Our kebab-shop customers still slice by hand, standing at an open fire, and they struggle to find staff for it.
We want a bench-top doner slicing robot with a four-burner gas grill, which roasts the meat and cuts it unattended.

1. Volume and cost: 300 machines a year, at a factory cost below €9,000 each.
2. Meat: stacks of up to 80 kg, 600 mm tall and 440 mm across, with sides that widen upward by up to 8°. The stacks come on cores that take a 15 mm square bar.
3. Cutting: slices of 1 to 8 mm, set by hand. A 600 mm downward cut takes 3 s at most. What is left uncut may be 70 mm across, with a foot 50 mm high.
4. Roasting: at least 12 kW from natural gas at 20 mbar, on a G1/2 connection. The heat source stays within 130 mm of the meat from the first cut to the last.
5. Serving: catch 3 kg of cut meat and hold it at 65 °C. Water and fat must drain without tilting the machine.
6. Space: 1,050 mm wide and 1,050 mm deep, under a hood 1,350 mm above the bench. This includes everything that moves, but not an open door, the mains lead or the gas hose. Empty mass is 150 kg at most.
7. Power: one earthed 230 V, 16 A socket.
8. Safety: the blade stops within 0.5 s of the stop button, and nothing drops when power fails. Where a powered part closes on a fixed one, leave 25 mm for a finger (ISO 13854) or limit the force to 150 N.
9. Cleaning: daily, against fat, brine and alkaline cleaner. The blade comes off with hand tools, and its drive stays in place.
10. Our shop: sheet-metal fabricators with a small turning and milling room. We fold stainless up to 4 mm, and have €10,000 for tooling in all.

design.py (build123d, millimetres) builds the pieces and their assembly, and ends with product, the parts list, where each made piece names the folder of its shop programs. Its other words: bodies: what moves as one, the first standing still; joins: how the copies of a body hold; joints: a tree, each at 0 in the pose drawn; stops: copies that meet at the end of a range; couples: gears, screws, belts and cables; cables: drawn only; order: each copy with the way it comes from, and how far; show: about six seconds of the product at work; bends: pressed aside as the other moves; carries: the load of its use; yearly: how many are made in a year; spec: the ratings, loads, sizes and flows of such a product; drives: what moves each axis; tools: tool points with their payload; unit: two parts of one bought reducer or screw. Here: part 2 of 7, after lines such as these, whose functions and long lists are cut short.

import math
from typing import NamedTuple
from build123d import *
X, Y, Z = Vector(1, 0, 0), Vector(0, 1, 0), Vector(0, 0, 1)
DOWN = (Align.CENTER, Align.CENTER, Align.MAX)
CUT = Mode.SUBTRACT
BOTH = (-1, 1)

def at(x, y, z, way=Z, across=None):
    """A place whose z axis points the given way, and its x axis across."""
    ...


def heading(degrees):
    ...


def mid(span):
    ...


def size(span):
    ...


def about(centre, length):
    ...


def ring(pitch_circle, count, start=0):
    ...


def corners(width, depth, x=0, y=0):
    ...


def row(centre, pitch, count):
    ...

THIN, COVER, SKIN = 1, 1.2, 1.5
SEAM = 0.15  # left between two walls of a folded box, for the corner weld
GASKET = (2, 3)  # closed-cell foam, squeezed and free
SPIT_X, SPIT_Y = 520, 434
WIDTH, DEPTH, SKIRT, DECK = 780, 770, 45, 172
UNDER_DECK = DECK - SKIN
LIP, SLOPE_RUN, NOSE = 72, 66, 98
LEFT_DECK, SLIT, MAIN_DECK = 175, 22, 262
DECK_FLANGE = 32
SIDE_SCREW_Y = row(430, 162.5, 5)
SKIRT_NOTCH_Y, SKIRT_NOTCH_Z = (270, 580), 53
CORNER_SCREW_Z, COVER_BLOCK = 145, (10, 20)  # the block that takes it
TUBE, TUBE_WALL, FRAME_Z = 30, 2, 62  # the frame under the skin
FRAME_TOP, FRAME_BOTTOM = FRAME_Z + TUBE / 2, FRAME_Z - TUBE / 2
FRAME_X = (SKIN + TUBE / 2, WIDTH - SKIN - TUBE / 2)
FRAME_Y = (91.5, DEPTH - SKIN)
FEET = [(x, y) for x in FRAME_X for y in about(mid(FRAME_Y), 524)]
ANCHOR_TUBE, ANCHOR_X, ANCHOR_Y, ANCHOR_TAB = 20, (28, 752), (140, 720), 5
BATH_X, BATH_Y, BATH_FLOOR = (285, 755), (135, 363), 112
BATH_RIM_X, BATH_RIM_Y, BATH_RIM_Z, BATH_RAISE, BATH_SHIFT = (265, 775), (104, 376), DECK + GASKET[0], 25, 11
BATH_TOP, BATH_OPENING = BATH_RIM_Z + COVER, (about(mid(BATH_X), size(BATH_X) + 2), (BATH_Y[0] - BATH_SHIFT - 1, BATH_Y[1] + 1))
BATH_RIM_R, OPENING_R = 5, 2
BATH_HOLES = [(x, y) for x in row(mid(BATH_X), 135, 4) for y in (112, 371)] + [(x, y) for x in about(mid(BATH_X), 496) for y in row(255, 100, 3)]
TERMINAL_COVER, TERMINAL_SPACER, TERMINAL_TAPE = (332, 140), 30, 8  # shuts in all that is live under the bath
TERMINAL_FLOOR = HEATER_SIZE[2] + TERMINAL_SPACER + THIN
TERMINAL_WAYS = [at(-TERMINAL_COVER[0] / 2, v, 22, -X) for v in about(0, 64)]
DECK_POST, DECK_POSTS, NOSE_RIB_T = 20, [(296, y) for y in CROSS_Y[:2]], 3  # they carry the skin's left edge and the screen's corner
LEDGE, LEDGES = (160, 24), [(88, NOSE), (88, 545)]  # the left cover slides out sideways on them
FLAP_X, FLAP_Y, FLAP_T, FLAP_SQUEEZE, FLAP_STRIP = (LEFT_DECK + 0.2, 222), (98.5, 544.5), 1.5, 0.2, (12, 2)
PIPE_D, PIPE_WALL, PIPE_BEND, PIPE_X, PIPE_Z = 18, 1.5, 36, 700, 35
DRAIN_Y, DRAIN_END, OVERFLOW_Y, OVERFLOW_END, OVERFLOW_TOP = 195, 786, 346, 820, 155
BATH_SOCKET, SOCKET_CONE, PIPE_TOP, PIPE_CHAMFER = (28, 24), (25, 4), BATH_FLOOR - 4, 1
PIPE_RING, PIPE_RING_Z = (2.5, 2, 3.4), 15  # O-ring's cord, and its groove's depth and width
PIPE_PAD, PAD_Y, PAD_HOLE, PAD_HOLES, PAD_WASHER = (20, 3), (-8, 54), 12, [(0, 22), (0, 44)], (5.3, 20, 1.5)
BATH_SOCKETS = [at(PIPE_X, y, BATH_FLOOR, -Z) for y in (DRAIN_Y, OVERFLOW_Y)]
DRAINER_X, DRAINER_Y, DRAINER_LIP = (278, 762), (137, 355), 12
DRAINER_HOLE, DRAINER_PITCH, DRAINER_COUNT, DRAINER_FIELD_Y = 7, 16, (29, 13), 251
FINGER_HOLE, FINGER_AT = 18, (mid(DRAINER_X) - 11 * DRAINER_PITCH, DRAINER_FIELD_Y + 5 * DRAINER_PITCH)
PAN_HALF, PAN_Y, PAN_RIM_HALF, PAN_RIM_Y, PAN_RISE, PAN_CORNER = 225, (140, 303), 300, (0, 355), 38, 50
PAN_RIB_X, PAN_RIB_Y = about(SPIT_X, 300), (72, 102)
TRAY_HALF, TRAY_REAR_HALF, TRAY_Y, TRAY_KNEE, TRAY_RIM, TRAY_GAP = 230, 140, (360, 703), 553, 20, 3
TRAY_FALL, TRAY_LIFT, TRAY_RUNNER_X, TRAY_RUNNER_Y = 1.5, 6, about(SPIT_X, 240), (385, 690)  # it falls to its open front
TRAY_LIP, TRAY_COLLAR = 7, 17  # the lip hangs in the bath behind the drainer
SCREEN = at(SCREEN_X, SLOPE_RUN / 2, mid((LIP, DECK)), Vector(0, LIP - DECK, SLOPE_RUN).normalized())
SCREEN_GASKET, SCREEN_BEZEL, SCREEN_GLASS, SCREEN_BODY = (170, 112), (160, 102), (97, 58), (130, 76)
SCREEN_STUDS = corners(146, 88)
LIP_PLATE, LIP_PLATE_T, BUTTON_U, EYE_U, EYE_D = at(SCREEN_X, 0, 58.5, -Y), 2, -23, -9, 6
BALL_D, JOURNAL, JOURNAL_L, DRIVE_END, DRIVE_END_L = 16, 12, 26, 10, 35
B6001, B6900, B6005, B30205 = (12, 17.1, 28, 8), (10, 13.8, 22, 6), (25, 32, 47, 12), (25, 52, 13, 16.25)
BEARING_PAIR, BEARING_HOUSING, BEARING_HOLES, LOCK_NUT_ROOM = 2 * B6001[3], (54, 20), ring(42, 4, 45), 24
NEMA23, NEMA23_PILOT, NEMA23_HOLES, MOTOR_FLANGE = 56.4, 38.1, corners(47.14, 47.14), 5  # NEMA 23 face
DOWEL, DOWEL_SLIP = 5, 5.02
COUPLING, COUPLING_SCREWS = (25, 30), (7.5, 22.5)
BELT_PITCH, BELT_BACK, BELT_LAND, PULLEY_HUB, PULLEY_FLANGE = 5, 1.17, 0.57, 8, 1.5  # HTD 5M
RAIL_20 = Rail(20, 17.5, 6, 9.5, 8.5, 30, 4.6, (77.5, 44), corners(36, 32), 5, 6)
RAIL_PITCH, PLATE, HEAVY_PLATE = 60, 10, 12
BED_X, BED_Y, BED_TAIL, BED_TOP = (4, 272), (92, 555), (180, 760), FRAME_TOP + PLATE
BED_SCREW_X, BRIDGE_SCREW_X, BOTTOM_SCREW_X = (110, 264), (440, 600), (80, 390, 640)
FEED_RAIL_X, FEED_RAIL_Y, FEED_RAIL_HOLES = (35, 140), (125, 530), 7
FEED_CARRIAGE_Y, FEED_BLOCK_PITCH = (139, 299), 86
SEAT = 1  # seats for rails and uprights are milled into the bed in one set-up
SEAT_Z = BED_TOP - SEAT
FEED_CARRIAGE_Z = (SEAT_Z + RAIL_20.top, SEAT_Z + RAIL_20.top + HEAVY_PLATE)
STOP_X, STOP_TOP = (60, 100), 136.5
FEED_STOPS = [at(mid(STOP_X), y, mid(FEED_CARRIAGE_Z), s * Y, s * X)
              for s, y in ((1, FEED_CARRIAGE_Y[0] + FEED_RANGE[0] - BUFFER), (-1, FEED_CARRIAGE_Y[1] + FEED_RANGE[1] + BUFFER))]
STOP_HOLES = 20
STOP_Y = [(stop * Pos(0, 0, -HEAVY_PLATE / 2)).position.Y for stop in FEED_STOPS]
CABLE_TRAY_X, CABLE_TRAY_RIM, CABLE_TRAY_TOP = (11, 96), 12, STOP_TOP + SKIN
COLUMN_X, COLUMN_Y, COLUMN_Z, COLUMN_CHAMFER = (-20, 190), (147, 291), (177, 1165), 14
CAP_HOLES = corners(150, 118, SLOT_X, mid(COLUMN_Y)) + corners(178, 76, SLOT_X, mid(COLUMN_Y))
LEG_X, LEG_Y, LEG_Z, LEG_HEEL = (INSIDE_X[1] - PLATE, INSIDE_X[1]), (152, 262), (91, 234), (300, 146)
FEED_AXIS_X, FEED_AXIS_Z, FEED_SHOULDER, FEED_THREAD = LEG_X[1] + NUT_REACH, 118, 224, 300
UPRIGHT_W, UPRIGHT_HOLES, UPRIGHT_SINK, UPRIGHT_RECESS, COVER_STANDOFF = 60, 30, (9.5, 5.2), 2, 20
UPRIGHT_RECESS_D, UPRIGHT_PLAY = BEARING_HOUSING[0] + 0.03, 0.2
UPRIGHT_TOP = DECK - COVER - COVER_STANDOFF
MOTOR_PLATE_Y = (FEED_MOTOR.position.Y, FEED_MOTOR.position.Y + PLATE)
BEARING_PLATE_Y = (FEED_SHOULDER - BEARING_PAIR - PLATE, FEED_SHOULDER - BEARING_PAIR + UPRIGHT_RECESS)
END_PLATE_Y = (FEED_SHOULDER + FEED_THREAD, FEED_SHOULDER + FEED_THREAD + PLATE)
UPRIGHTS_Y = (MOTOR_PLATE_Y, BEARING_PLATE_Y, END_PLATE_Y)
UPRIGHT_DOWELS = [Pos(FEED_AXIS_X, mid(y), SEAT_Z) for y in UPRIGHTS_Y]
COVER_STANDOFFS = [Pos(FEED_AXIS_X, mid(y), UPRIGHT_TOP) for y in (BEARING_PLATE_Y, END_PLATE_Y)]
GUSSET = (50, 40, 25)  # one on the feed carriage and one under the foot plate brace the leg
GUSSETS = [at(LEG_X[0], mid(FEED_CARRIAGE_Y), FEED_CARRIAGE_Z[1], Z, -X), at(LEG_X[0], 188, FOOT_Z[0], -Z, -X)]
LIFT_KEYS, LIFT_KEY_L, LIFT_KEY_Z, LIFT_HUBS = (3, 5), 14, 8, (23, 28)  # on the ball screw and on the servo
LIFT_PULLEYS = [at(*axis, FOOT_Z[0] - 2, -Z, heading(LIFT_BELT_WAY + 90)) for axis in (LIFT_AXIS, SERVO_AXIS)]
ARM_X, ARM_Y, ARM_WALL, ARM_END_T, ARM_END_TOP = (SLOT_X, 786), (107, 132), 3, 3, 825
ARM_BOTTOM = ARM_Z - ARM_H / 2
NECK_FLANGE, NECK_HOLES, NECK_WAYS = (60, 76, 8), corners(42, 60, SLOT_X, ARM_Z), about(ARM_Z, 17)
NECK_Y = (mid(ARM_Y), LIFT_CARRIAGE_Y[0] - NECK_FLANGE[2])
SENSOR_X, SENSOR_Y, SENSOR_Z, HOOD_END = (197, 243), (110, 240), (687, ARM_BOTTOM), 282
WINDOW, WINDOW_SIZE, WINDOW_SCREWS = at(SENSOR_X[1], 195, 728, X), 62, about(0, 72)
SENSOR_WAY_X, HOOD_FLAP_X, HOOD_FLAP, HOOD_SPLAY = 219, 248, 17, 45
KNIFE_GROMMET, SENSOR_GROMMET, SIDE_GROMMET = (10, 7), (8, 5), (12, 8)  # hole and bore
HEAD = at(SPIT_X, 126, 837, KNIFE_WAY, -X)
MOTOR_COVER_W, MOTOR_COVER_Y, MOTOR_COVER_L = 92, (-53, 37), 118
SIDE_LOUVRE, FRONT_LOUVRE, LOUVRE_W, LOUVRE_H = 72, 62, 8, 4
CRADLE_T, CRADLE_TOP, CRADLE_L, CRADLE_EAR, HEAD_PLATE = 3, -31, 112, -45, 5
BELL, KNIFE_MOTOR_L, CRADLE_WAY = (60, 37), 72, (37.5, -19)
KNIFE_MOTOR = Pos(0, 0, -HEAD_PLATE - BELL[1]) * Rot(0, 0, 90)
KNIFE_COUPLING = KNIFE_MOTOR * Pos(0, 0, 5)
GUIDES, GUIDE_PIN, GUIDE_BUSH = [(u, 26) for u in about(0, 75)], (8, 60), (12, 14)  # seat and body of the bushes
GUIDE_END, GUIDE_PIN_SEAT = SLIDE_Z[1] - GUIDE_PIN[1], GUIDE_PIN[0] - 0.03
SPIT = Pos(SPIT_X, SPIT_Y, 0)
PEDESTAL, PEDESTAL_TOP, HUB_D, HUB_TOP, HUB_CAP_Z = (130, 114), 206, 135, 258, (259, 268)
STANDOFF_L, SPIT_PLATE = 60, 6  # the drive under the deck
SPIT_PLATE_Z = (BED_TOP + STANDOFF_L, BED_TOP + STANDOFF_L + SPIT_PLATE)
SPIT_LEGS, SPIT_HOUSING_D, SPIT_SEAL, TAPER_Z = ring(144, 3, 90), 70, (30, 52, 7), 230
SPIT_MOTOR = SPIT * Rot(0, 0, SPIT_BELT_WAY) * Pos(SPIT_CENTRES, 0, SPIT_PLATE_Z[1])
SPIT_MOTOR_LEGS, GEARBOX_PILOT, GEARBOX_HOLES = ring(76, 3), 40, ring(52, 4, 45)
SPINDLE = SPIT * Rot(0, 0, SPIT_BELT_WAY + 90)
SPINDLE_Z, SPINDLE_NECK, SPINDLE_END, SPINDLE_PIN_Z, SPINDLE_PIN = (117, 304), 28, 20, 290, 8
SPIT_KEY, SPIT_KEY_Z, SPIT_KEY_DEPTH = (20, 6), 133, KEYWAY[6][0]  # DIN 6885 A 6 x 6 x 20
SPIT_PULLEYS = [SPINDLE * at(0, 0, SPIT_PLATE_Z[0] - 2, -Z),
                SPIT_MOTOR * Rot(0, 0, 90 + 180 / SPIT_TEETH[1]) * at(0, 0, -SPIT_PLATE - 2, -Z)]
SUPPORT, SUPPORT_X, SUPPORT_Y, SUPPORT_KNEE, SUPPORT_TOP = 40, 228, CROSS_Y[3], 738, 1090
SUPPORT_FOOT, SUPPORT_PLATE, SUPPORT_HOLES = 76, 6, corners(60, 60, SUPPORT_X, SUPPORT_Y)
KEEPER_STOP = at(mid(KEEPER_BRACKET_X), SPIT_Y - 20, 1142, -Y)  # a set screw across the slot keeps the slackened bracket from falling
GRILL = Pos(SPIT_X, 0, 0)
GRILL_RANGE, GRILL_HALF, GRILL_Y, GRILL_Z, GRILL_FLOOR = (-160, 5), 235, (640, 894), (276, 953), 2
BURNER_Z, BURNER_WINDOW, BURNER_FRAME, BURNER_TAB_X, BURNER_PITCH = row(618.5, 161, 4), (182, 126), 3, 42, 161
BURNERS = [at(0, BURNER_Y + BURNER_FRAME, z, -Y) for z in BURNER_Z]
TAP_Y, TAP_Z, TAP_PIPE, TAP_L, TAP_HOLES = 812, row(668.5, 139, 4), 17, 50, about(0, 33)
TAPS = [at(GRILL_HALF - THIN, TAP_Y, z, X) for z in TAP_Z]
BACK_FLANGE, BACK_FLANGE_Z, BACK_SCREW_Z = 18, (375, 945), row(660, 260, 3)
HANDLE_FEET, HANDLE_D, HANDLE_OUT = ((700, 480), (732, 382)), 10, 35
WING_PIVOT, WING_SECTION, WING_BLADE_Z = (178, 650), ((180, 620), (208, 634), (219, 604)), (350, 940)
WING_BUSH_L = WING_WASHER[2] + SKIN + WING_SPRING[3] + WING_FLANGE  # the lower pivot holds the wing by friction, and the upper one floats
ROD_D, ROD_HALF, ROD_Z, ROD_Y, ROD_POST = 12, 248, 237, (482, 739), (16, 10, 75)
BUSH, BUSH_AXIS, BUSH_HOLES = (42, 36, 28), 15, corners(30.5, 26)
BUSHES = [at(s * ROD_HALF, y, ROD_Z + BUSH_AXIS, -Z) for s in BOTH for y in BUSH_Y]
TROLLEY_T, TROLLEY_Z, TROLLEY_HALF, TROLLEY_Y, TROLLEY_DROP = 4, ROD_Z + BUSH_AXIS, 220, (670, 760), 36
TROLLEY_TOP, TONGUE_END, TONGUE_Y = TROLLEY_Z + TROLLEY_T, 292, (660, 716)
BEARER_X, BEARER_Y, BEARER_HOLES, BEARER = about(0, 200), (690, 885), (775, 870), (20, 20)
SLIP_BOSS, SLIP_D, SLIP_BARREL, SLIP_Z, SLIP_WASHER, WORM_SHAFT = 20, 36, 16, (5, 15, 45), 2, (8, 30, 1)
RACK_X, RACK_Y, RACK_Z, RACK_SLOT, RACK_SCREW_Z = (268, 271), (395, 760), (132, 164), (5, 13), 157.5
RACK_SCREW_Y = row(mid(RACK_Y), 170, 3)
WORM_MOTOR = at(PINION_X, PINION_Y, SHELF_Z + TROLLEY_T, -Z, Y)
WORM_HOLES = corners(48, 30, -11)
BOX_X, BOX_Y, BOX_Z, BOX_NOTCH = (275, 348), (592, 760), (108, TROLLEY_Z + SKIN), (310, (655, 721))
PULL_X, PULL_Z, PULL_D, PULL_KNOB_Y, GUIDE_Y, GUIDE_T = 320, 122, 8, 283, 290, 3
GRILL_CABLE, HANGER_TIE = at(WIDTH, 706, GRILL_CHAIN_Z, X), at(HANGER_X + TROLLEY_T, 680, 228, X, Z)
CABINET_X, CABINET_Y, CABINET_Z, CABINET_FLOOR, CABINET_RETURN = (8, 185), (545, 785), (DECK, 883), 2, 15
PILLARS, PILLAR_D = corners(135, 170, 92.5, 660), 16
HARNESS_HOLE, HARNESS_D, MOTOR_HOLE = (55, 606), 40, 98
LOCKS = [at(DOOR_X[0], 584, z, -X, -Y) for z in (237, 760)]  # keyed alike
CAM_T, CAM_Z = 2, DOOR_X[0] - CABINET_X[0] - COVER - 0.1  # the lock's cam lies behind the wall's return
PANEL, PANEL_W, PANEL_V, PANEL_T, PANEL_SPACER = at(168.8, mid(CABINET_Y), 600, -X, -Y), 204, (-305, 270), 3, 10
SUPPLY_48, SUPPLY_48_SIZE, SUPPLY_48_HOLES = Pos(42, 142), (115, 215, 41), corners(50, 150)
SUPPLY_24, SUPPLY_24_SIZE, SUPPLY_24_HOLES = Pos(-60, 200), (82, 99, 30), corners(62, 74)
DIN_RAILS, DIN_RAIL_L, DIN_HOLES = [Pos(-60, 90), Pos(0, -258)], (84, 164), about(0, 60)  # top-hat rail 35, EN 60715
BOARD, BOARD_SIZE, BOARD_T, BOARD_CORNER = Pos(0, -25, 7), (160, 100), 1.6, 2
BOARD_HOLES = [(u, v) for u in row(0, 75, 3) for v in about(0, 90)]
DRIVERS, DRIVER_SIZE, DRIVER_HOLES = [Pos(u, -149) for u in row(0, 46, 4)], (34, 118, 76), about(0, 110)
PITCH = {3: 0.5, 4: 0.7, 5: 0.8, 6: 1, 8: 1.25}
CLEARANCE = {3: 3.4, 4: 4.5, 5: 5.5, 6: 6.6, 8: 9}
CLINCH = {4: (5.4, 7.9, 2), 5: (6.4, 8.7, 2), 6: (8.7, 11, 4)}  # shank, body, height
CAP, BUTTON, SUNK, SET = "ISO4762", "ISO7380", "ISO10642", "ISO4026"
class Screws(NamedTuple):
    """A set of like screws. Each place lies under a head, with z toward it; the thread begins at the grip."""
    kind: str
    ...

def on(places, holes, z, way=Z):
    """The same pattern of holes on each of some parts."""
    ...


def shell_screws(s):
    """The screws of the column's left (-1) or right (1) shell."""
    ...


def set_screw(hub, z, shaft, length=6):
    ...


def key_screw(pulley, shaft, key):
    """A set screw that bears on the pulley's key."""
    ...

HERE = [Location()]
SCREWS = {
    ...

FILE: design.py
    "Lift pulley screw": Screws(SET, 4, 6, 0, "lift screw", key_screw(LIFT_PULLEYS[0], DRIVE_END, LIFT_KEYS[0])),
    "Servo pulley screw": Screws(SET, 4, 6, 0, "servo rotor", key_screw(LIFT_PULLEYS[1], 14, LIFT_KEYS[1])),
    "Left shell screw": Screws(BUTTON, 4, 8, COVER, "column", shell_screws(-1)),
    "Right shell screw": Screws(BUTTON, 4, 8, COVER, "column", shell_screws(1)),
    "Column cap screw": Screws(BUTTON, 4, 8, SKIN, "column", on(HERE, CAP_HOLES, COLUMN_Z[1])),
    "Neck screw": Screws(SUNK, 6, 18, NECK_FLANGE[2], "arm", [at(x, NECK_Y[1], z, -Y) for x, z in NECK_HOLES]),
    "Sensor case screw": Screws(CAP, 5, 10, COVER, "arm", [at(x, mid(ARM_Y), ARM_BOTTOM - COVER, -Z) for x in about(SENSOR_WAY_X, 26)]),
    "Sensor screw": Screws(BUTTON, 4, 8, COVER, "arm", on([WINDOW], [(u, 0) for u in WINDOW_SCREWS], 0)),
    "Hood screw": Screws(BUTTON, 4, 6, COVER, "arm", [at(SENSOR_WAY_X, SENSOR_Y[1] + COVER, z, Y) for z in about(mid(SENSOR_Z), 44)]),
    "Knife motor screw": Screws(CAP, 5, 55, MOTOR_FLANGE + BELL[1] + HEAD_PLATE, "arm", on([KNIFE_MOTOR], NEMA23_HOLES, -MOTOR_FLANGE, -Z), HEAD),
    "Knife coupling screw": Screws(SET, 4, 6, 0, "knife", set_screw(KNIFE_COUPLING, COUPLING_SCREWS[0], 8) + set_screw(KNIFE_COUPLING, COUPLING_SCREWS[1],
                                        DRIVE_END), HEAD),
    "Motor cover screw": Screws(BUTTON, 4, 6, THIN, "arm", [at(s * MOTOR_COVER_W / 2, -44, z, s * X) for s in BOTH for z in (-105, -52)], HEAD),
    "Guide stop screw": Screws(BUTTON, 5, 8, 0, "gauge", on(HERE, GUIDES, GUIDE_END, -Z), HEAD),
    "Spit plate screw": Screws(CAP, 6, 16, SPIT_PLATE, "base", on(HERE, SPIT_LEGS, SPIT_PLATE_Z[1]), SPIT),
    "Spit housing screw": Screws(CAP, 5, 16, SPIT_PLATE, "base", on(HERE, ring(59, 4, 45), SPIT_PLATE_Z[0], -Z), SPIT),
    "Hub shell screw": Screws(BUTTON, 4, 10, COVER, "base", on(HERE, ring(61, 4), HUB_TOP), SPIT),
    "Hub cap screw": Screws(BUTTON, 4, 8, SKIN, "spit", on(HERE, ring(37, 3), HUB_CAP_Z[1]), SPINDLE),
    "Spit pulley screw": Screws(SET, 4, 6, 0, "spit", key_screw(SPIT_PULLEYS[0], SPINDLE_END, SPIT_KEY[1])),
    "Motor plate screw": Screws(CAP, 6, 16, SPIT_PLATE, "base", on(HERE, SPIT_MOTOR_LEGS, 0), SPIT_MOTOR),
    "Gearbox screw": Screws(CAP, 5, 14, SPIT_PLATE, "base", on(HERE, GEARBOX_HOLES, -SPIT_PLATE, -Z), SPIT_MOTOR),
    "Gearbox pulley screw": Screws(SET, 4, 6, 0, "spit rotor", set_screw(SPIT_PULLEYS[1], PULLEY_HUB / 2, 14)),
    "Support screw": Screws(CAP, 6, 16, SUPPORT_PLATE + SKIN, "base", on(HERE, SUPPORT_HOLES, DECK + SUPPORT_PLATE)),
    "Keeper stop screw": Screws(SET, 5, 20, 0, "base", [KEEPER_STOP * Pos(0, 0, -3.5)]),
    "Rod post screw": Screws(CAP, 6, 16, SKIN, "base", [at(SPIT_X + s * ROD_HALF, y, UNDER_DECK, -Z) for s in BOTH
                                        for y in (ROD_Y[0] - ROD_POST[1] / 2, ROD_Y[1] + ROD_POST[1] / 2)]),
    "Rod screw": Screws(SUNK, 5, 20, ROD_POST[1], "base", [at(SPIT_X + s * ROD_HALF, y + k * ROD_POST[1], ROD_Z, k * Y) for s in BOTH for k, y in zip(BOTH, ROD_Y)]),
    "Bush screw": Screws(BUTTON, 5, 12, TROLLEY_T, "grill", on(BUSHES, BUSH_HOLES, -TROLLEY_T, -Z), GRILL),
    "Bearer screw": Screws(CAP, 5, 25, BEARER[1], "grill", [at(x, y, TROLLEY_TOP, -Z) for x in BEARER_X for y in BEARER_HOLES], GRILL),
    "Burner screw": Screws(CAP, 3, 4, THIN, "grill", on(BURNERS, [(s * BURNER_TAB_X, s * BURNER_PITCH / 2) for s in BOTH], -THIN, -Z), GRILL),
    "Tap screw": Screws(BUTTON, 4, 6, THIN, "grill", on(TAPS, [(u, 0) for u in TAP_HOLES], THIN), GRILL),
    "Grill back screw": Screws(BUTTON, 4, 6, THIN, "grill", [at(s * (GRILL_HALF - 11), GRILL_Y[1] + THIN, z, Y) for s in BOTH for z in BACK_SCREW_Z], GRILL),
    "Handle screw": Screws(CAP, 5, 10, THIN, "grill", [at(GRILL_HALF - THIN, y, z, -X) for y, z in HANDLE_FEET], GRILL),
    "Upper wing pin": Screws(CAP, 6, 8, 0, "grill", [at(s * WING_PIVOT[0], WING_PIVOT[1], GRILL_Z[1]) for s in BOTH], GRILL),
    "Lower wing pin": Screws(CAP, 6, 12, WING_BUSH_L, "grill", [at(s * WING_PIVOT[0], WING_PIVOT[1], GRILL_Z[0] - WING_BUSH_L, -Z) for s in BOTH], GRILL),
    "Rack screw": Screws(BUTTON, 5, 16, RACK_X[1] + SPIT_X - WIDTH, "base", [at(SPIT_X + RACK_X[1], y, RACK_SCREW_Z, X) for y in RACK_SCREW_Y]),
    "Guide screw": Screws(BUTTON, 5, 8, GUIDE_T, "base", [at(WIDTH + GUIDE_T, GUIDE_Y + 17, z, X) for z in about(PULL_Z, 40)]),
    "Hanger screw": Screws(BUTTON, 4, 8, TROLLEY_T, "grill", [at(TONGUE_END - 6, y, TROLLEY_TOP) for y in about(mid(TONGUE_Y), 40)], GRILL),
    "Worm motor screw": Screws(BUTTON, 4, 8, TROLLEY_T, "grill", on([WORM_MOTOR], WORM_HOLES, TROLLEY_T), GRILL),
    "Pinion screw": Screws(SET, 4, 6, 0, "pinion", set_screw(WORM_MOTOR, mid(SLIP_Z), 7), GRILL),
    "Drive box screw": Screws(BUTTON, 4, 6, SKIN, "grill", [at(TONGUE_END - 4, y, BOX_Z[1]) for y in (615, 745)], GRILL),
    "Pillar screw": Screws(SUNK, 6, 25, PLATE, "base", on(HERE, PILLARS, FRAME_TOP, -Z)),
    "Cabinet screw": Screws(CAP, 6, 16, CABINET_FLOOR + SKIN, "base", on(HERE, PILLARS, DECK + CABINET_FLOOR)),
    "Large supply screw": Screws(BUTTON, 4, 6, PANEL_T, "base", on([SUPPLY_48], SUPPLY_48_HOLES, -PANEL_T, -Z), PANEL),  # its maker allows 3 deep
    "Small supply screw": Screws(BUTTON, 3, 6, PANEL_T, "base", on([SUPPLY_24], SUPPLY_24_HOLES, -PANEL_T, -Z), PANEL),
    "Top-hat rail screw": Screws(BUTTON, 4, 6, 1, "base", on(DIN_RAILS, [(u, 0) for u in DIN_HOLES], 1), PANEL),
    "Board screw": Screws(BUTTON, 3, 6, BOARD_T, "base", on([BOARD], BOARD_HOLES, BOARD_T), PANEL),
    "Driver screw": Screws(BUTTON, 4, 8, 2, "base", on(DRIVERS, [(0, v) for v in DRIVER_HOLES], 2), PANEL),
    "Cam screw": Screws(BUTTON, 4, 8, CAM_T, "lock", [at(0, 0, CAM_Z - CAM_T, -Z)], LOCKS[0]),
    "Upper cam screw": Screws(BUTTON, 4, 8, CAM_T, "upper lock", [at(0, 0, CAM_Z - CAM_T, -Z)], LOCKS[1]),
}

# Blind rivet nuts M5 in the tubes of frame and arm: diameter and length, and the screws that they take.
RIVET_NUT, RIVETED = (7, 10), ("Left side screw", "Right side screw", "Bed screw", "Bridge screw", "Bottom screw", "Sensor case screw")

# Self-clinching nuts: the screws that they take, and the sheet that they sit in
CLINCH_NUTS = {
    "Rack nut": ("Rack screw", SKIN), "Guide nut": ("Guide screw", SKIN), "Driver nut": ("Driver screw", PANEL_T), "Rail nut": ("Top-hat rail screw", PANEL_T),
    "Hood nut": ("Hood screw", COVER), "Bearer nut": ("Bearer screw", GRILL_FLOOR), "Grill back nut": ("Grill back screw", THIN),
    "Upper wing nut": ("Upper wing pin", THIN), "Lower wing nut": ("Lower wing pin", GRILL_FLOOR),
    "Flap nut": ("Flap screw", COVER), "Bath nut": ("Bath screw", SKIN), "Tray chain nut": ("Tray chain screw", SKIN),
    "Side chain nut": ("Side chain screw", SKIN),
}

# Sets of one and the same standard part, which is listed as one piece
ALIKE = {
    "Side screw": ("Left side screw", "Right side screw"), "Shell screw": ("Left shell screw", "Right shell screw"),
    "Bed screw": ("Bed screw", "Bridge screw"), "Leg screw": ("Leg screw", "Foot plate screw"),
    "Chain screw": ("Tray chain screw", "Side chain screw"), "Hanger screw": ("Hanger screw", "Worm motor screw"),
    "Spit plate screw": ("Spit plate screw", "Motor plate screw"), "Cam screw": ("Cam screw", "Upper cam screw"),
    "Bearing screw": ("Feed bearing screw", "Lift bearing screw"), "Nut flange screw": ("Feed nut screw", "Lift nut screw"),
    "Nut housing screw": ("Feed nut housing screw", "Lift nut housing screw"),
    "Set screw": [name for name, like in SCREWS.items() if (like.kind, like.d) == (SET, 4)],
    **{f"M{d} clinch nut": [name for name, (screw, _) in CLINCH_NUTS.items() if SCREWS[screw].d == d] for d in CLINCH},
    "Foot nut": ("Upper foot nut", "Lower foot nut"), "Spit standoff": ("Spit standoff", "Motor standoff"),
}


# ---------------------------------------------------------------- Features

def plan(z):
    return Plane.XY.offset(z)


def side(x):
    return Plane.YZ.offset(x)


def front(y):
    """The x-z plane at y; it extrudes toward the nose."""
    return Plane.XZ.offset(-y)


def outline(*points, mode=Mode.ADD):
    """A polygon in the sketch; a third number rounds that corner."""
    with BuildLine() as line:
        FilletPolyline([p[:2] for p in points], radius=[p[2] if len(p) > 2 else 0 for p in points], close=True)
    face = Face(line.wire())
    add(face if face.normal_at().Z > 0 else -face, mode=mode)


def rect(us, vs, radius=0, mode=Mode.ADD):
    with Locations((mid(us), mid(vs))):
        if radius:
            RectangleRounded(size(us), size(vs), radius, mode=mode)
        else:
            Rectangle(size(us), size(vs), mode=mode)


def discs(points, d, mode=CUT):
    with Locations(*points):
        Circle(d / 2, mode=mode)


def block(xs, ys, zs, mode=Mode.ADD):
    with Locations((mid(xs), mid(ys), mid(zs))):
        Box(abs(size(xs)), abs(size(ys)), abs(size(zs)), mode=mode)


def rod(d, zs, mode=Mode.ADD):
    with Locations((0, 0, mid(zs))):
        Cylinder(d / 2, abs(size(zs)), mode=mode)


def hexagon(flats, zs, mode=Mode.ADD):
    with BuildSketch(plan(zs[0])) as sketch:
        RegularPolygon(flats / 2, 6, major_radius=False)
    extrude(sketch.sketch, amount=size(zs), mode=mode)


def turned(*points, mode=Mode.ADD):
    """A body of revolution about z, from (diameter, z) points; a third number chamfers that corner."""
    path = [Vector(p[0] / 2, p[1]) for p in points]
    profile = []
    for k, p in enumerate(points):
        nearby = (path[k - 1], path[(k + 1) % len(path)])
        profile += [path[k] + (n - path[k]).normalized() * p[2] for n in nearby] if len(p) > 2 else [path[k]]
    with BuildSketch(Plane.XZ) as sketch:
        outline(*[(p.X, p.Y) for p in profile])
    revolve(sketch.sketch, Axis.Z, mode=mode)


def bore(places, d, depth):
    with Locations(*places):
        Cylinder(d / 2, depth, align=DOWN, mode=CUT)


def blind(places, d, depth):
    """Holes that end in a drill's point."""
    point = d / 2 / math.tan(math.radians(59))
    bore(places, d, depth)
    with Locations(*[p * Pos(0, 0, -depth) for p in places]):
        Cone(0, d / 2, point, align=DOWN, mode=CUT)


def tapped(places, d, depth, pitch=None):
    """Blind threads, drilled two and a half pitches deeper."""
    pitch = pitch or PITCH[d]
    blind(places, round(d - pitch, 1), depth + 2.5 * pitch)
    bore(places, d, depth)


def reamed(places, d, depth):
    """Blind holes for dowels, drilled a little deeper."""
    blind(places, round(d - 0.2, 1), depth + 1.5)
    bore(places, d, depth)


def places_of(name, within=None, down=0):
    """Where a set of screws stands, for a piece that is placed at within."""
    screws = SCREWS[name]
    into = Location() if within is None else within.inverse() * screws.frame
    return [into * p * Pos(0, 0, -down) for p in screws.places]


def clear(*names, within=None):
    """Clearance holes, and countersinks, for these screws."""
    for name in names:
        screws, places = SCREWS[name], places_of(name, within)
        bore(places, CLEARANCE[screws.d], screws.grip)
        if screws.kind == SUNK:
            with Locations(*places):
                Cone(0, 1.12 * screws.d, 1.12 * screws.d, align=DOWN, mode=CUT)


def tap(*names, through=0, within=None, only=slice(None)):
    """Threads for these screws: blind, or through so much metal."""
    for name in names:
        screws = SCREWS[name]
        places = places_of(name, within, screws.grip)[only]
        if through:
            bore(places, screws.d, through)
        else:
            tapped(places, screws.d, math.ceil(screws.length - screws.grip + 1.5 * PITCH[screws.d]))


def clinch_holes(*nuts):
    for name, sheet in (CLINCH_NUTS[nut] for nut in nuts):
        bore(places_of(name, down=SCREWS[name].grip), CLINCH[SCREWS[name].d][0], sheet)


def strip(points, t, radius=None):
    """The section of a folded sheet: the points run along one face, and the metal lies to their left."""
    radius = radius or t
    path = [Vector(p) for p in points]
    lefts = [Z.cross(b - a).normalized() for a, b in zip(path, path[1:])]
    near, far = [(*points[0], 0)], [(*tuple(path[0] + lefts[0] * t)[:2], 0)]
    for p, a, b in zip(path[1:], lefts, lefts[1:]):
        inside_left = a.cross(b).Z > 0
        q = p + (a + b) * t / (1 + a.dot(b))
        near.append((p.X, p.Y, radius + t * inside_left))
        far.append((q.X, q.Y, radius + t * (not inside_left)))
    outline(*near, points[-1], tuple(path[-1] + lefts[-1] * t)[:2], *far[::-1])


def bend(a, b, inward, t, angle=90, radius=None):
    """Bends a sheet toward inward at its edge a-b, which lies on the outer face and has the sheet to its right.
    Gives the plane of the flange: x runs from a to b, y along the flange, z into the metal."""
    a, b = Vector(a), Vector(b)
    axis = Axis(a + inward * ((radius or t) + t), b - a)
    revolve(Face(Wire.make_polygon([a, b, b + inward * t, a + inward * t])), axis, angle)
    return Plane(axis.position + (a - axis.position).rotate(Axis((0, 0, 0), b - a), angle), b - a, inward.rotate(Axis((0, 0, 0), b - a), angle))


def pan(plane, points, t, heights):
    """A sheet on the plane with walls folded up from the sides of its outline, which runs clockwise.
    A height of 0 leaves that side open. Where two walls meet there is a relief and a seam to weld."""
    path = [Vector(p) for p in points]
    ways = [(b - a).normalized() for a, b in zip(path, path[1:] + path[:1])]
    backs = [2 * t * (h > 0) for h in heights]
    floor, starts, ends, reach = [], [], [], []
    for k, p in enumerate(path):
        before, after = ways[k - 1], ways[k]
        sine = after.cross(before).Z
        corner = p + (after * backs[k - 1] - before * backs[k]) / sine
        relief = t * bool(heights[k - 1] and heights[k])
        ends.append(corner - before * relief)
        starts.append(corner + after * relief)
        floor += [ends[-1], ends[-1] + after * relief, starts[-1]] if relief else [corner]
        reach.append(relief and relief + t * (1 - before.dot(after)) / sine - SEAM)
    with BuildSketch(plane) as sketch:
        outline(*[(p.X, p.Y) for p in floor])
    extrude(sketch.sketch, amount=t)
    for k, height in enumerate(heights):
        a, b = starts[k], ends[(k + 1) % len(path)]
        if height:
            with BuildSketch(bend(plane.from_local_coords(a), plane.from_local_coords(b), plane.z_dir, t)) as wall:
                rect((-reach[k], (b - a).length + reach[(k + 1) % len(path)]), (0, height - 2 * t))
            extrude(wall.sketch, amount=t)


def clockwise(us, vs):
    """The corners of a rectangle; its sides follow as left, top, right, bottom."""
    return [(us[0], vs[0]), (us[0], vs[1]), (us[1], vs[1]), (us[1], vs[0])]


def louvres(places, length, t):
    """Louvres that rise along z of each place, which lies on the sheet's outer face, and open toward its -y."""
    base = [(u, v, 0) for u, v in corners(length, LOUVRE_W)]
    ridge = [(u, -LOUVRE_W / 2, LOUVRE_H) for u in about(0, length - 2 * LOUVRE_H)]
    with Locations(*places):
        ConvexPolyhedron(base + ridge, align=Align.NONE)
    with Locations(*[p * Pos(0, 0, -t) for p in places]):
        ConvexPolyhedron(base + ridge, align=Align.NONE, mode=CUT)


def box_tube(plane, width, height, length, wall=TUBE_WALL):
    """A rectangular tube along the plane's z, from its origin on."""
    with BuildSketch(plane) as sketch:
        RectangleRounded(width, height, 1.5 * wall)
        RectangleRounded(width - 2 * wall, height - 2 * wall, 0.5 * wall, mode=CUT)
    extrude(sketch.sketch, amount=length)


def pipe(points, d, wall, radius):
    """A round tube, or a rod if it has no wall, bent through the points."""
    with BuildLine() as path:
        FilletPolyline(points, radius=radius)
    with BuildSketch(Plane(points[0], z_dir=Vector(points[1]) - Vector(points[0]))) as section:
        Circle(d / 2)
        if wall:
            Circle(d / 2 - wall, mode=CUT)
    sweep(section.sketch, path.wire())


# ---------------------------------------------------------------- Base

def make_frame_side():
    with BuildPart() as tube:  # drawn as the right one; turned end for end it is the left
        box_tube(Plane(at(0, -size(FRAME_Y) / 2, 0, Y)), TUBE, TUBE, size(FRAME_Y))
        bore(places_of("Right side screw", FRAME_SIDES[1], SKIN), RIVET_NUT[0], TUBE_WALL)
        bore([at(0, y - mid(FRAME_Y), -TUBE / 2, -Z) for _, y in FEET[:2]], 11, TUBE_WALL)
    return tube.part


def make_cross_tube():
    with BuildPart() as tube:
        box_tube(side(FRAME_X[0] + TUBE / 2), TUBE, TUBE, size(FRAME_X) - TUBE)
        bore([at(x, 0, TUBE / 2) for x in BED_SCREW_X + BRIDGE_SCREW_X], RIVET_NUT[0], TUBE_WALL)
        bore([at(x, 0, -TUBE / 2, -Z) for x in BOTTOM_SCREW_X], RIVET_NUT[0], TUBE_WALL)
    return tube.part


def make_support_stub():
    with BuildPart() as tube:  # carries the top support under the deck
        box_tube(Plane.XY, TUBE, TUBE, UNDER_DECK - SUPPORT_PLATE - FRAME_TOP)
    return tube.part


def make_support_pad():
    with BuildPart() as pad:
        with BuildSketch():
            RectangleRounded(SUPPORT_FOOT, SUPPORT_FOOT, 5)
            Circle(4, mode=CUT)  # vents the stub
        extrude(amount=SUPPORT_PLATE)
        tap("Support screw", through=SUPPORT_PLATE, within=Pos(SUPPORT_X, SUPPORT_Y, UNDER_DECK - SUPPORT_PLATE))
    return pad.part


def make_deck_post():
    with BuildPart() as tube:
        box_tube(Plane.XY, DECK_POST, DECK_POST, UNDER_DECK - FRAME_TOP)
    return tube.part


def make_nose_rib():
    lean = SLOPE_RUN / (DECK - LIP)
    low, high = ((lean * (z - LIP) + SKIN * math.hypot(1, lean), z, 3) for z in (FRAME_TOP, UNDER_DECK))
    with BuildPart() as rib:  # welded to the frame's left corner, under the screen
        with BuildSketch(side(SKIN)):
            outline((FRAME_Y[0], FRAME_BOTTOM), (FRAME_Y[0], UNDER_DECK, 2), high, low, (low[0], FRAME_BOTTOM, 3))
        extrude(amount=NOSE_RIB_T)
    return rib.part

def make_anchor_side():
    with BuildPart() as tube:
        box_tube(Plane(at(0, ANCHOR_Y[0], 0, Y)), ANCHOR_TUBE, ANCHOR_TUBE, size(ANCHOR_Y))
    return tube.part


def make_anchor_cross():
    with BuildPart() as tube:
        box_tube(side(ANCHOR_X[0] + ANCHOR_TUBE), ANCHOR_TUBE, ANCHOR_TUBE, size(ANCHOR_X) - 2 * ANCHOR_TUBE)
        bore([at(x, 0, ANCHOR_TUBE / 2) for x in about(mid(ANCHOR_X), 500)], 9, ANCHOR_TUBE)  # for M8 bench bolts
    return tube.part


def make_anchor_tab():
    with BuildPart() as tab:
        with BuildSketch():
            outline((-26, -14), (14, -14, 8), (14, 14, 8), (-26, 14))
            Circle(5.5, mode=CUT)
        extrude(amount=ANCHOR_TAB)
    return tab.part


def make_deck():
    flange_end = CABINET_Y[0] - 5
    with BuildPart() as deck:
        with BuildSketch(front(DEPTH - SKIN)):
            strip([(WIDTH, SKIRT), (WIDTH, DECK), (MAIN_DECK, DECK), (MAIN_DECK, DECK - DECK_FLANGE)], SKIN)
        extrude(amount=DEPTH - SKIN - NOSE)
        block((MAIN_DECK, MAIN_DECK + 3 * SKIN), (flange_end, DEPTH), (SKIRT, DECK), CUT)
        block((LEFT_DECK + 1, MAIN_DECK + 3 * SKIN), (CABINET_Y[0], DEPTH - SKIN), (UNDER_DECK, DECK))
        with BuildSketch(plan(UNDER_DECK)):
            rect(*BATH_OPENING, OPENING_R)
            discs([(SPIT_X, SPIT_Y)], SPIT_HOUSING_D + 10, Mode.ADD)
        extrude(amount=SKIN, mode=CUT)
        clear("Right side screw", "Support screw", "Rod post screw")
        clinch_holes("Rack nut", "Guide nut", "Bath nut", "Side chain nut")
        bore([GRILL_CABLE], SIDE_GROMMET[0], SKIN)
    return deck.part


NOSE_LINE = [(NOSE, DECK), (SLOPE_RUN, DECK), (0, LIP), (0, SKIRT)]


def make_nose():
    with BuildPart() as nose:
        with BuildSketch(side(SKIN)):
            strip(NOSE_LINE, SKIN)
        extrude(amount=WIDTH - 2 * SKIN)
        with BuildSketch(Plane(SCREEN)):
            RectangleRounded(SCREEN_BODY[0] + 2, SCREEN_BODY[1] + 2, 2)
            discs(SCREEN_STUDS, 4.5, Mode.ADD)
        extrude(amount=-SKIN, mode=CUT)
        bore([LIP_PLATE * Pos(BUTTON_U, 0)], 12.3, SKIN)
        bore([LIP_PLATE * Pos(EYE_U, 0)], EYE_D + 1, SKIN)
    return nose.part


def make_nose_cap():
    with BuildPart() as cap:
        with BuildSketch(Plane.YZ):
            outline(NOSE_LINE[0], *[(*p, 2 * SKIN) for p in NOSE_LINE[1:3]], NOSE_LINE[3], (NOSE, SKIRT))
        extrude(amount=SKIN)
    return cap.part


def make_rear_panel():
    with BuildPart() as panel:
        with BuildSketch(front(DEPTH)):
            outline((0, SKIRT), (WIDTH, SKIRT), (WIDTH, DECK, 2 * SKIN), (0, DECK, 2 * SKIN))
        extrude(amount=SKIN)
    return panel.part


def make_left_cover():
    with BuildPart() as cover:  # its top ends at the cabinet, so that it slides out to the left and bares the feed
        with BuildSketch(front(DEPTH - SKIN - 0.3)):
            strip([(LEFT_DECK, DECK - 7), (LEFT_DECK, DECK), (0, DECK), (0, SKIRT)], SKIN)
        extrude(amount=DEPTH - SKIN - NOSE - 0.6)
        block((0, LEFT_DECK), (CABINET_Y[0] - 0.3, DEPTH), (DECK - 7, DECK), CUT)
        block((0, SKIN), (CABINET_Y[0] - 0.3, DEPTH - SKIN - 0.3), (DECK - 7, DECK - 2 * SKIN))
        for _, y in LEDGES:
            block((LEFT_DECK - 2 * SKIN, LEFT_DECK), about(y, LEDGE[1] + 4), (SKIRT, DECK), CUT)
        with BuildSketch(side(0)):
            near, far = SKIRT_NOTCH_Y
            outline((near - 4, SKIRT), (far + 4, SKIRT), (far, SKIRT_NOTCH_Z, 5), (near, SKIRT_NOTCH_Z, 5))
        extrude(amount=SKIN, mode=CUT)
        clear("Left side screw", "Corner screw")
    return cover.part


def make_cover_block():
    t, height = COVER_BLOCK
    with BuildPart() as tab:  # welded to the rear panel
        block((SKIN, SKIN + t), (SIDE_SCREW_Y[-1] - height / 2, DEPTH - SKIN), about(CORNER_SCREW_Z, height))
        tap("Corner screw", through=t)
    return tab.part


def make_cabinet_deck():
    with BuildPart() as deck:
        with BuildSketch(plan(UNDER_DECK)):
            rect((0, LEFT_DECK + 0.7), (CABINET_Y[0], DEPTH - SKIN - 0.3), 1)
        extrude(amount=SKIN)
        clear("Cabinet screw")
        cabinet_floor_holes(DECK, SKIN)
    return deck.part


def make_cover_ledge():
    with BuildPart() as ledge:
        with BuildSketch():
            RectangleRounded(*LEDGE, 3)
        extrude(amount=SKIN)
    return ledge.part


def cabinet_floor_holes(z, t):
    bore([at(*HARNESS_HOLE, z)], HARNESS_D, t)
    bore([at(SPIT_MOTOR.position.X, SPIT_MOTOR.position.Y, z)], MOTOR_HOLE, t)


def make_slide_cover():
    with BuildPart() as cover:
        with BuildSketch(front(CABINET_Y[0] - 0.5)):
            strip([(MAIN_DECK, DECK - DECK_FLANGE), (MAIN_DECK, DECK), (LEFT_DECK + SLIT, DECK), (LEFT_DECK + SLIT, DECK - 14)], COVER)
        extrude(amount=CABINET_Y[0] - NOSE - 1)
        clear("Slide cover screw")
        clinch_holes("Flap nut")
    return cover.part


def make_slit_flap():
    with BuildPart() as flap:
        block(FLAP_X, FLAP_Y, (DECK, DECK + FLAP_T))
        clear("Flap screw")
    return flap.part


def make_flap_strip():
    with BuildPart() as clamp:
        with BuildSketch(plan(DECK + FLAP_T - FLAP_SQUEEZE)):
            rect((FLAP_X[1] - FLAP_STRIP[0], FLAP_X[1]), FLAP_Y, 2)
        extrude(amount=FLAP_STRIP[1])
        clear("Flap screw")
    return clamp.part


def make_bottom_cover():
    inner = (FRAME_X[0] + TUBE / 2 - 2, FRAME_X[1] - TUBE / 2 + 2)
    with BuildPart() as cover:
        with BuildSketch(plan(FRAME_BOTTOM - THIN)):
            rect(inner, (FRAME_Y[0], FRAME_Y[1] - 0.5))
            rect((2, WIDTH - 2), (2, FRAME_Y[0] + 10))
            for y in (DRAIN_Y, OVERFLOW_Y):
                rect((PIPE_X - 15, WIDTH), about(y, PIPE_D + 10), 8, CUT)
        extrude(amount=THIN)
        clear("Bottom screw")
    return cover.part


def make_bath():
    with BuildPart() as bath:  # its corners and reliefs are welded watertight; the beads are left out
        pan(plan(BATH_FLOOR), clockwise(BATH_X, BATH_Y), COVER, 4 * [BATH_RIM_Z - BATH_FLOOR])
        bore([socket * Rot(180, 0, 0) * Pos(0, 0, COVER) for socket in BATH_SOCKETS], PIPE_D - 2 * PIPE_WALL, COVER)
    return bath.part


def make_bath_rim():
    with BuildPart() as rim:
        with BuildSketch(plan(BATH_RIM_Z)):
            rect(BATH_RIM_X, BATH_RIM_Y, BATH_RIM_R)
            rect((BATH_X[0] + COVER, BATH_X[1] - COVER), (BATH_Y[0] + COVER, BATH_Y[1] - COVER), 1, CUT)
        extrude(amount=COVER)
        clear("Bath screw")
    return rim.part


def make_bath_gasket():
    with BuildPart() as gasket:  # closed-cell silicone sponge, food grade
        with BuildSketch(plan(DECK)):
            rect(BATH_RIM_X, BATH_RIM_Y, BATH_RIM_R)
            rect(*BATH_OPENING, OPENING_R, CUT)
            discs(BATH_HOLES, CLEARANCE[4])
        extrude(amount=GASKET[1])
    return gasket.part


def make_terminal_cover():
    with BuildPart() as cover:  # its rim bears on a tape under the bath, and the reliefs at its corners drain it
        pan(Plane((0, 0, TERMINAL_FLOOR), X, -Z), clockwise(*[about(0, length) for length in TERMINAL_COVER]), THIN, 4 * [TERMINAL_FLOOR - GASKET[0]])
        clear("Terminal cover screw")
        bore(TERMINAL_WAYS, SENSOR_GROMMET[0], THIN)
    return cover.part


SOCKET_BORE, SOCKET_GROOVE = PIPE_D + 0.3, (PIPE_D + 2 * PIPE_RING[1], about(PIPE_RING_Z, PIPE_RING[2]))


def make_bath_socket():
    (outer, length), (mouth, cone), (groove, (near, far)) = BATH_SOCKET, SOCKET_CONE, SOCKET_GROOVE
    with BuildPart() as socket:  # slides over a pipe's end
        turned((SOCKET_BORE, 0), (outer, 0), (outer, length, 0.5), (mouth, length), (SOCKET_BORE, length - cone),
               (SOCKET_BORE, far), (groove, far), (groove, near), (SOCKET_BORE, near))
    return socket.part


def make_pipe_pad():
    width, t = PIPE_PAD
    with BuildPart() as pad:  # holds a pipe under the frame
        with BuildSketch(plan(FRAME_BOTTOM)):
            rect(about(0, width), PAD_Y, 3)
            discs(PAD_HOLES, PAD_HOLE)
        extrude(amount=-t)
    return pad.part


DRAIN_PATH, OVERFLOW_PATH = ([(PIPE_X, 0, PIPE_TOP), (PIPE_X, 0, PIPE_Z), (end, 0, PIPE_Z)] for end in (DRAIN_END, OVERFLOW_END))


def bath_pipe(path):
    with BuildPart() as tube:
        pipe(path, PIPE_D, PIPE_WALL, PIPE_BEND)
        chamfer([end.outer_wire().edge() for end in tube.faces().filter_by(GeomType.PLANE)], PIPE_CHAMFER)
    return tube.part


def make_drain_pipe():
    return bath_pipe(DRAIN_PATH)


def make_overflow_pipe():
    return bath_pipe(OVERFLOW_PATH)


def make_standpipe():
    with BuildPart() as tube:  # welded on the bath's floor, over the overflow's socket
        rod(PIPE_D, (BATH_FLOOR + COVER, OVERFLOW_TOP))
        rod(PIPE_D - 2 * PIPE_WALL, (BATH_FLOOR + COVER, OVERFLOW_TOP), CUT)
    return tube.part


DRAINER_HOLES = [(x, y) for x in row(mid(DRAINER_X), DRAINER_PITCH, DRAINER_COUNT[0]) for y in row(DRAINER_FIELD_Y, DRAINER_PITCH, DRAINER_COUNT[1])]


def make_drainer():
    inside, (near, far), top = (BATH_X[0] + 3, BATH_X[1] - 3), DRAINER_Y, BATH_TOP + THIN
    with BuildPart() as drainer:
        with BuildSketch(side(inside[0])):  # both its lips hang in the bath, and its ends lie on the rim
            strip([(far, top - DRAINER_LIP), (far, top), (near, top), (near, top - DRAINER_LIP)], THIN)
        extrude(amount=size(inside))
        block(DRAINER_X, (near + 2 * THIN, far - 2 * THIN), (BATH_TOP, top))
        bore(on(HERE, DRAINER_HOLES, top), DRAINER_HOLE, THIN)
        bore([at(*FINGER_AT, top)], FINGER_HOLE, THIN)
    return drainer.part


def make_meat_pan():
    run_x, run_y = PAN_RIM_HALF - PAN_HALF, PAN_Y[0] - PAN_RIM_Y[0]
    side_angle, front_angle = (math.degrees(math.atan2(PAN_RISE, run)) for run in (run_x, run_y))
    half = PAN_HALF - 2 * THIN * math.tan(math.radians(side_angle / 2))
    start = PAN_Y[0] + 2 * THIN * math.tan(math.radians(front_angle / 2))
    relief, gap = 3, 0.5
    # The rim's round corner, and where the welded mitre meets it
    centre = Vector(PAN_RIM_HALF - PAN_CORNER, PAN_RIM_Y[0] + PAN_CORNER)
    root, way = Vector(PAN_HALF, PAN_Y[0]), Vector(run_x, -run_y).normalized()
    along = (centre - root).dot(way)
    tip = root + way * (along + math.sqrt(PAN_CORNER ** 2 - (centre - root).length ** 2 + along ** 2))
    tip_angle = math.degrees(math.atan2(*tuple(tip - centre)[1::-1]))

    def rim(angle):
        return centre + heading(angle) * PAN_CORNER

    def lifted(plane, p, s=1):
        """Where a point of the plan lies on a sloping wall."""
        normal, p = plane.z_dir, Vector(s * p.X, p.Y)
        return tuple(plane.to_local_coords(p + Z * (plane.origin - p).dot(normal) / normal.Z))[:2]

    with BuildPart() as dish:
        with BuildSketch():
            outline((-half, PAN_Y[1]), (-half, start + relief), (relief - half, start + relief), (relief - half, start),
                    (half - relief, start), (half - relief, start + relief), (half, start + relief), (half, PAN_Y[1]))
        extrude(amount=THIN)
        wall = bend((half - relief, start), (relief - half, start), Z, THIN, front_angle)
        with BuildSketch(wall):
            with BuildLine():
                for s, u in ((1, 0), (-1, 2 * (half - relief))):
                    mitre = [lifted(wall, p - X * gap, s) for p in (root + way * 2 * relief, tip)]
                    Polyline((half - relief, 0), (u, 0), (u, mitre[0][1]), *mitre)
                    ThreePointArc(mitre[1], lifted(wall, rim(mid((tip_angle, -90))), s), lifted(wall, rim(-90), s))
                Line(lifted(wall, rim(-90), 1), lifted(wall, rim(-90), -1))
            make_face()
        extrude(amount=THIN, dir=wall.z_dir)
        for s in BOTH:
            edge = [(s * half, start + relief), (s * half, PAN_Y[1])]
            wall = bend(*edge[::-s], Z, THIN, side_angle)
            first, last = ((lifted(wall, Vector(half, y), s)[0], 0) for _, y in edge)
            mitre = [lifted(wall, p + Y * gap, s) for p in (root + way * 2 * relief, tip)]
            wing = [lifted(wall, Vector(x, PAN_RIM_Y[1]), s) for x in (PAN_HALF + 12, PAN_RIM_HALF)]
            with BuildSketch(wall):
                with BuildLine():
                    Polyline(last, first, (first[0], mitre[0][1]), *mitre)
                    ThreePointArc(mitre[1], lifted(wall, rim(tip_angle / 2), s), lifted(wall, rim(0), s))
                    FilletPolyline(lifted(wall, rim(0), s), wing[1], wing[0], (last[0], 4), last, radius=(45, 15, 0))
                make_face()
            extrude(amount=THIN, dir=wall.z_dir)
    return dish.part


def make_pan_rib():
    near, far = ((y, (PAN_Y[0] - y) * PAN_RISE / (PAN_Y[0] - PAN_RIM_Y[0]) + BATH_TOP + THIN - DECK) for y in PAN_RIB_Y)
    with BuildPart() as rib:  # stands on the deck under the pan's front slope, so that the pan doesn't tip
        with BuildSketch(side(-SKIN / 2)):
            outline((near[0], 0, 2), (far[0], 0, 2), far, near)
        extrude(amount=SKIN)
    return rib.part


TRAY_NOTCH = (PEDESTAL[0] / 2 + TRAY_GAP, SPIT_Y + PEDESTAL[1] / 2 + TRAY_GAP)


def make_drip_tray():
    left = [(-TRAY_NOTCH[0], TRAY_NOTCH[1]), (-TRAY_NOTCH[0], TRAY_Y[0]), (-TRAY_HALF, TRAY_Y[0]), (-TRAY_HALF, TRAY_KNEE), (-TRAY_REAR_HALF, TRAY_Y[1])]
    with BuildPart() as tray:  # open at the front; its corners and reliefs are welded tight, and the beads left out
        pan(Plane.XY, left + [(-x, y) for x, y in left[::-1]], THIN, [0, 0] + 5 * [TRAY_RIM] + [0, 0, 0])
        for s in BOTH:
            a, b = ((s * x, TRAY_Y[0], THIN) for x in (TRAY_NOTCH[0], TRAY_HALF - 4 * THIN)[::s])
            with BuildSketch(bend(a, b, -Z, THIN)):
                rect((0, math.dist(a, b)), (0, TRAY_LIP - 2 * THIN))
            extrude(amount=THIN)
    return tray.part


def make_tray_runner():
    near, far = ((y, TRAY_LIFT + (y - TRAY_Y[0]) * math.tan(math.radians(TRAY_FALL))) for y in TRAY_RUNNER_Y)
    with BuildPart() as runner:  # gives the tray its fall
        with BuildSketch(side(-SKIN / 2)):
            outline((near[0], 0, 1), (far[0], 0, 2), far, near)
        extrude(amount=SKIN)
    return runner.part


def make_tray_collar():
    (half, back), start = TRAY_NOTCH, SPIT_Y - PEDESTAL[1] / 2 - TRAY_GAP
    with BuildPart() as collar:
        with BuildSketch(plan(THIN)):
            strip([(-half, start), (-half, back), (half, back), (half, start)], THIN)
        extrude(amount=TRAY_COLLAR - THIN)
    return collar.part


def make_screen_gasket():
    with BuildPart() as gasket:
        with BuildSketch():
            RectangleRounded(*SCREEN_GASKET, 2)
            RectangleRounded(SCREEN_BODY[0] + 2, SCREEN_BODY[1] + 2, 2, mode=CUT)
            discs(SCREEN_STUDS, 4.5)
        extrude(amount=GASKET[1])
    return gasket.part


def make_lip_gasket():
    with BuildPart() as gasket:
        with BuildSketch():
            RectangleRounded(SCREEN_GASKET[0], 24, 2)
            discs([(BUTTON_U, 0)], 12.3)
            discs([(EYE_U, 0)], EYE_D)
        extrude(amount=GASKET[1])
    return gasket.part


def make_lip_plate():
    with BuildPart() as plate:
        with BuildSketch():
            RectangleRounded(SCREEN_GASKET[0] - 5, 19, 1)
            discs([(BUTTON_U, 0)], 12.3)
            discs([(EYE_U, 0)], EYE_D + 0.1)
        extrude(amount=LIP_PLATE_T)
    return plate.part


# ---------------------------------------------------------------- Feed

# Each seat as its spans and corner radius. A rail is pressed against the left flank of its seat; an upright is placed by its dowel, and has play in its own
RAIL_SEATS = [((x - RAIL_20.width / 2, x + RAIL_20.width / 2 + 1), about(mid(FEED_RAIL_Y), size(FEED_RAIL_Y) + 14), 6.5) for x in FEED_RAIL_X]
UPRIGHT_SEATS = [(about(FEED_AXIS_X, UPRIGHT_W + 8), about(mid(y), size(y) + UPRIGHT_PLAY), 3.5) for y in UPRIGHTS_Y]


def make_feed_bed():
    with BuildPart() as bed:
        with BuildSketch(plan(FRAME_TOP)):
            outline((BED_X[0], BED_Y[0], 3), (BED_X[1], BED_Y[0], 3), (BED_X[1], BED_Y[1], 3), (BED_TAIL[0], BED_Y[1], 10), (*BED_TAIL, 3),
                    (BED_X[0], BED_TAIL[1], 3))
            for window in (((58, 117), (140, 370)), ((58, 117), (410, 515)), ((165, 250), (235, 370)), ((165, 250), (410, 510))):
                rect(*window, 10, CUT)
        extrude(amount=PLATE)
        with BuildSketch(plan(BED_TOP)):
            for seat in RAIL_SEATS + UPRIGHT_SEATS:
                rect(*seat)
        extrude(amount=-SEAT, mode=CUT)
        clear("Bed screw", "Upright screw", "Stop screw", "Pillar screw")
        bore(places_of("Upright screw", down=-UPRIGHT_SINK[1]), *UPRIGHT_SINK)
        bore(UPRIGHT_DOWELS, DOWEL, PLATE)
        tap("Feed rail screw", through=PLATE)
        bore(on([SPIT_MOTOR], SPIT_MOTOR_LEGS, -SPIT_PLATE - STANDOFF_L), 6, PLATE)
    return bed.part


def upright(y, hole):
    with BuildSketch(front(y[1])) as sketch:
        left, right = about(FEED_AXIS_X, UPRIGHT_W)
        outline((left, SEAT_Z), (right, SEAT_Z), (right, UPRIGHT_TOP, 3), (left, UPRIGHT_TOP, 3))
        discs([(FEED_AXIS_X, FEED_AXIS_Z)], hole)
    extrude(sketch.sketch, amount=size(y))
    tap("Upright screw")
    reamed([at(FEED_AXIS_X, mid(y), SEAT_Z, -Z)], DOWEL_SLIP, 8)


def make_feed_motor_plate():
    with BuildPart() as plate:
        upright(MOTOR_PLATE_Y, NEMA23_PILOT)
        tap("Feed motor screw", through=PLATE)
    return plate.part


def make_feed_bearing_plate():
    with BuildPart() as plate:
        upright(BEARING_PLATE_Y, LOCK_NUT_ROOM)
        bore([at(FEED_AXIS_X, BEARING_PLATE_Y[1], FEED_AXIS_Z, Y)], UPRIGHT_RECESS_D, UPRIGHT_RECESS)  # centres the bearing housing
        clear("Feed bearing screw")
        tapped(COVER_STANDOFFS[:1], 4, 10)
    return plate.part


def make_feed_end_plate():
    with BuildPart() as plate:
        upright(END_PLATE_Y, B6900[2])
        tapped(COVER_STANDOFFS[1:], 4, 10)
    return plate.part


def make_stop_block():
    with BuildPart() as stop:  # its origin lies on the face that bears the buffer; its y points down
        block(about(0, size(STOP_X)), (mid(FEED_CARRIAGE_Z) - STOP_TOP, mid(FEED_CARRIAGE_Z) - BED_TOP), (-HEAVY_PLATE, 0))
        tap("Stop screw", "Cable tray screw", within=FEED_STOPS[0], only=slice(2))
        bore([Pos(STOP_HOLES / 2, 0)], 4, HEAVY_PLATE)
        bore([Pos(-STOP_HOLES / 2, 0)], 8, HEAVY_PLATE)  # M8 x 1
    return stop.part


def make_cable_tray():
    (left, right), (near, far) = CABLE_TRAY_X, about(mid(STOP_Y), size(STOP_Y) + HEAVY_PLATE)
    with BuildPart() as tray:  # the feed's energy chain rolls on it, clear of the carriage
        with BuildSketch(front(far)):
            strip([(left, STOP_TOP + CABLE_TRAY_RIM), (left, STOP_TOP), (right, STOP_TOP)], SKIN)
        extrude(amount=far - near)
        clear("Cable tray screw")
        clinch_holes("Tray chain nut")
    return tray.part


def make_feed_carriage():
    with BuildPart() as carriage:
        with BuildSketch(plan(FEED_CARRIAGE_Z[0])):
            rect((10, LEG_X[0]), FEED_CARRIAGE_Y, 3)
            rect((65, 95), about(mid(FEED_CARRIAGE_Y), 100), 10, CUT)
        extrude(amount=HEAVY_PLATE)
        clear("Feed block screw")
        tap("Leg screw")
        tap("Gusset screw", "Feed chain screw", through=HEAVY_PLATE)
    return carriage.part


def make_gusset():
    length, width, height = GUSSET
    with BuildPart() as gusset:
        block((0, length), about(0, width), (0, height))
        clear("Gusset screw", within=GUSSETS[0])
        tap("Leg screw", within=GUSSETS[0])
    return gusset.part
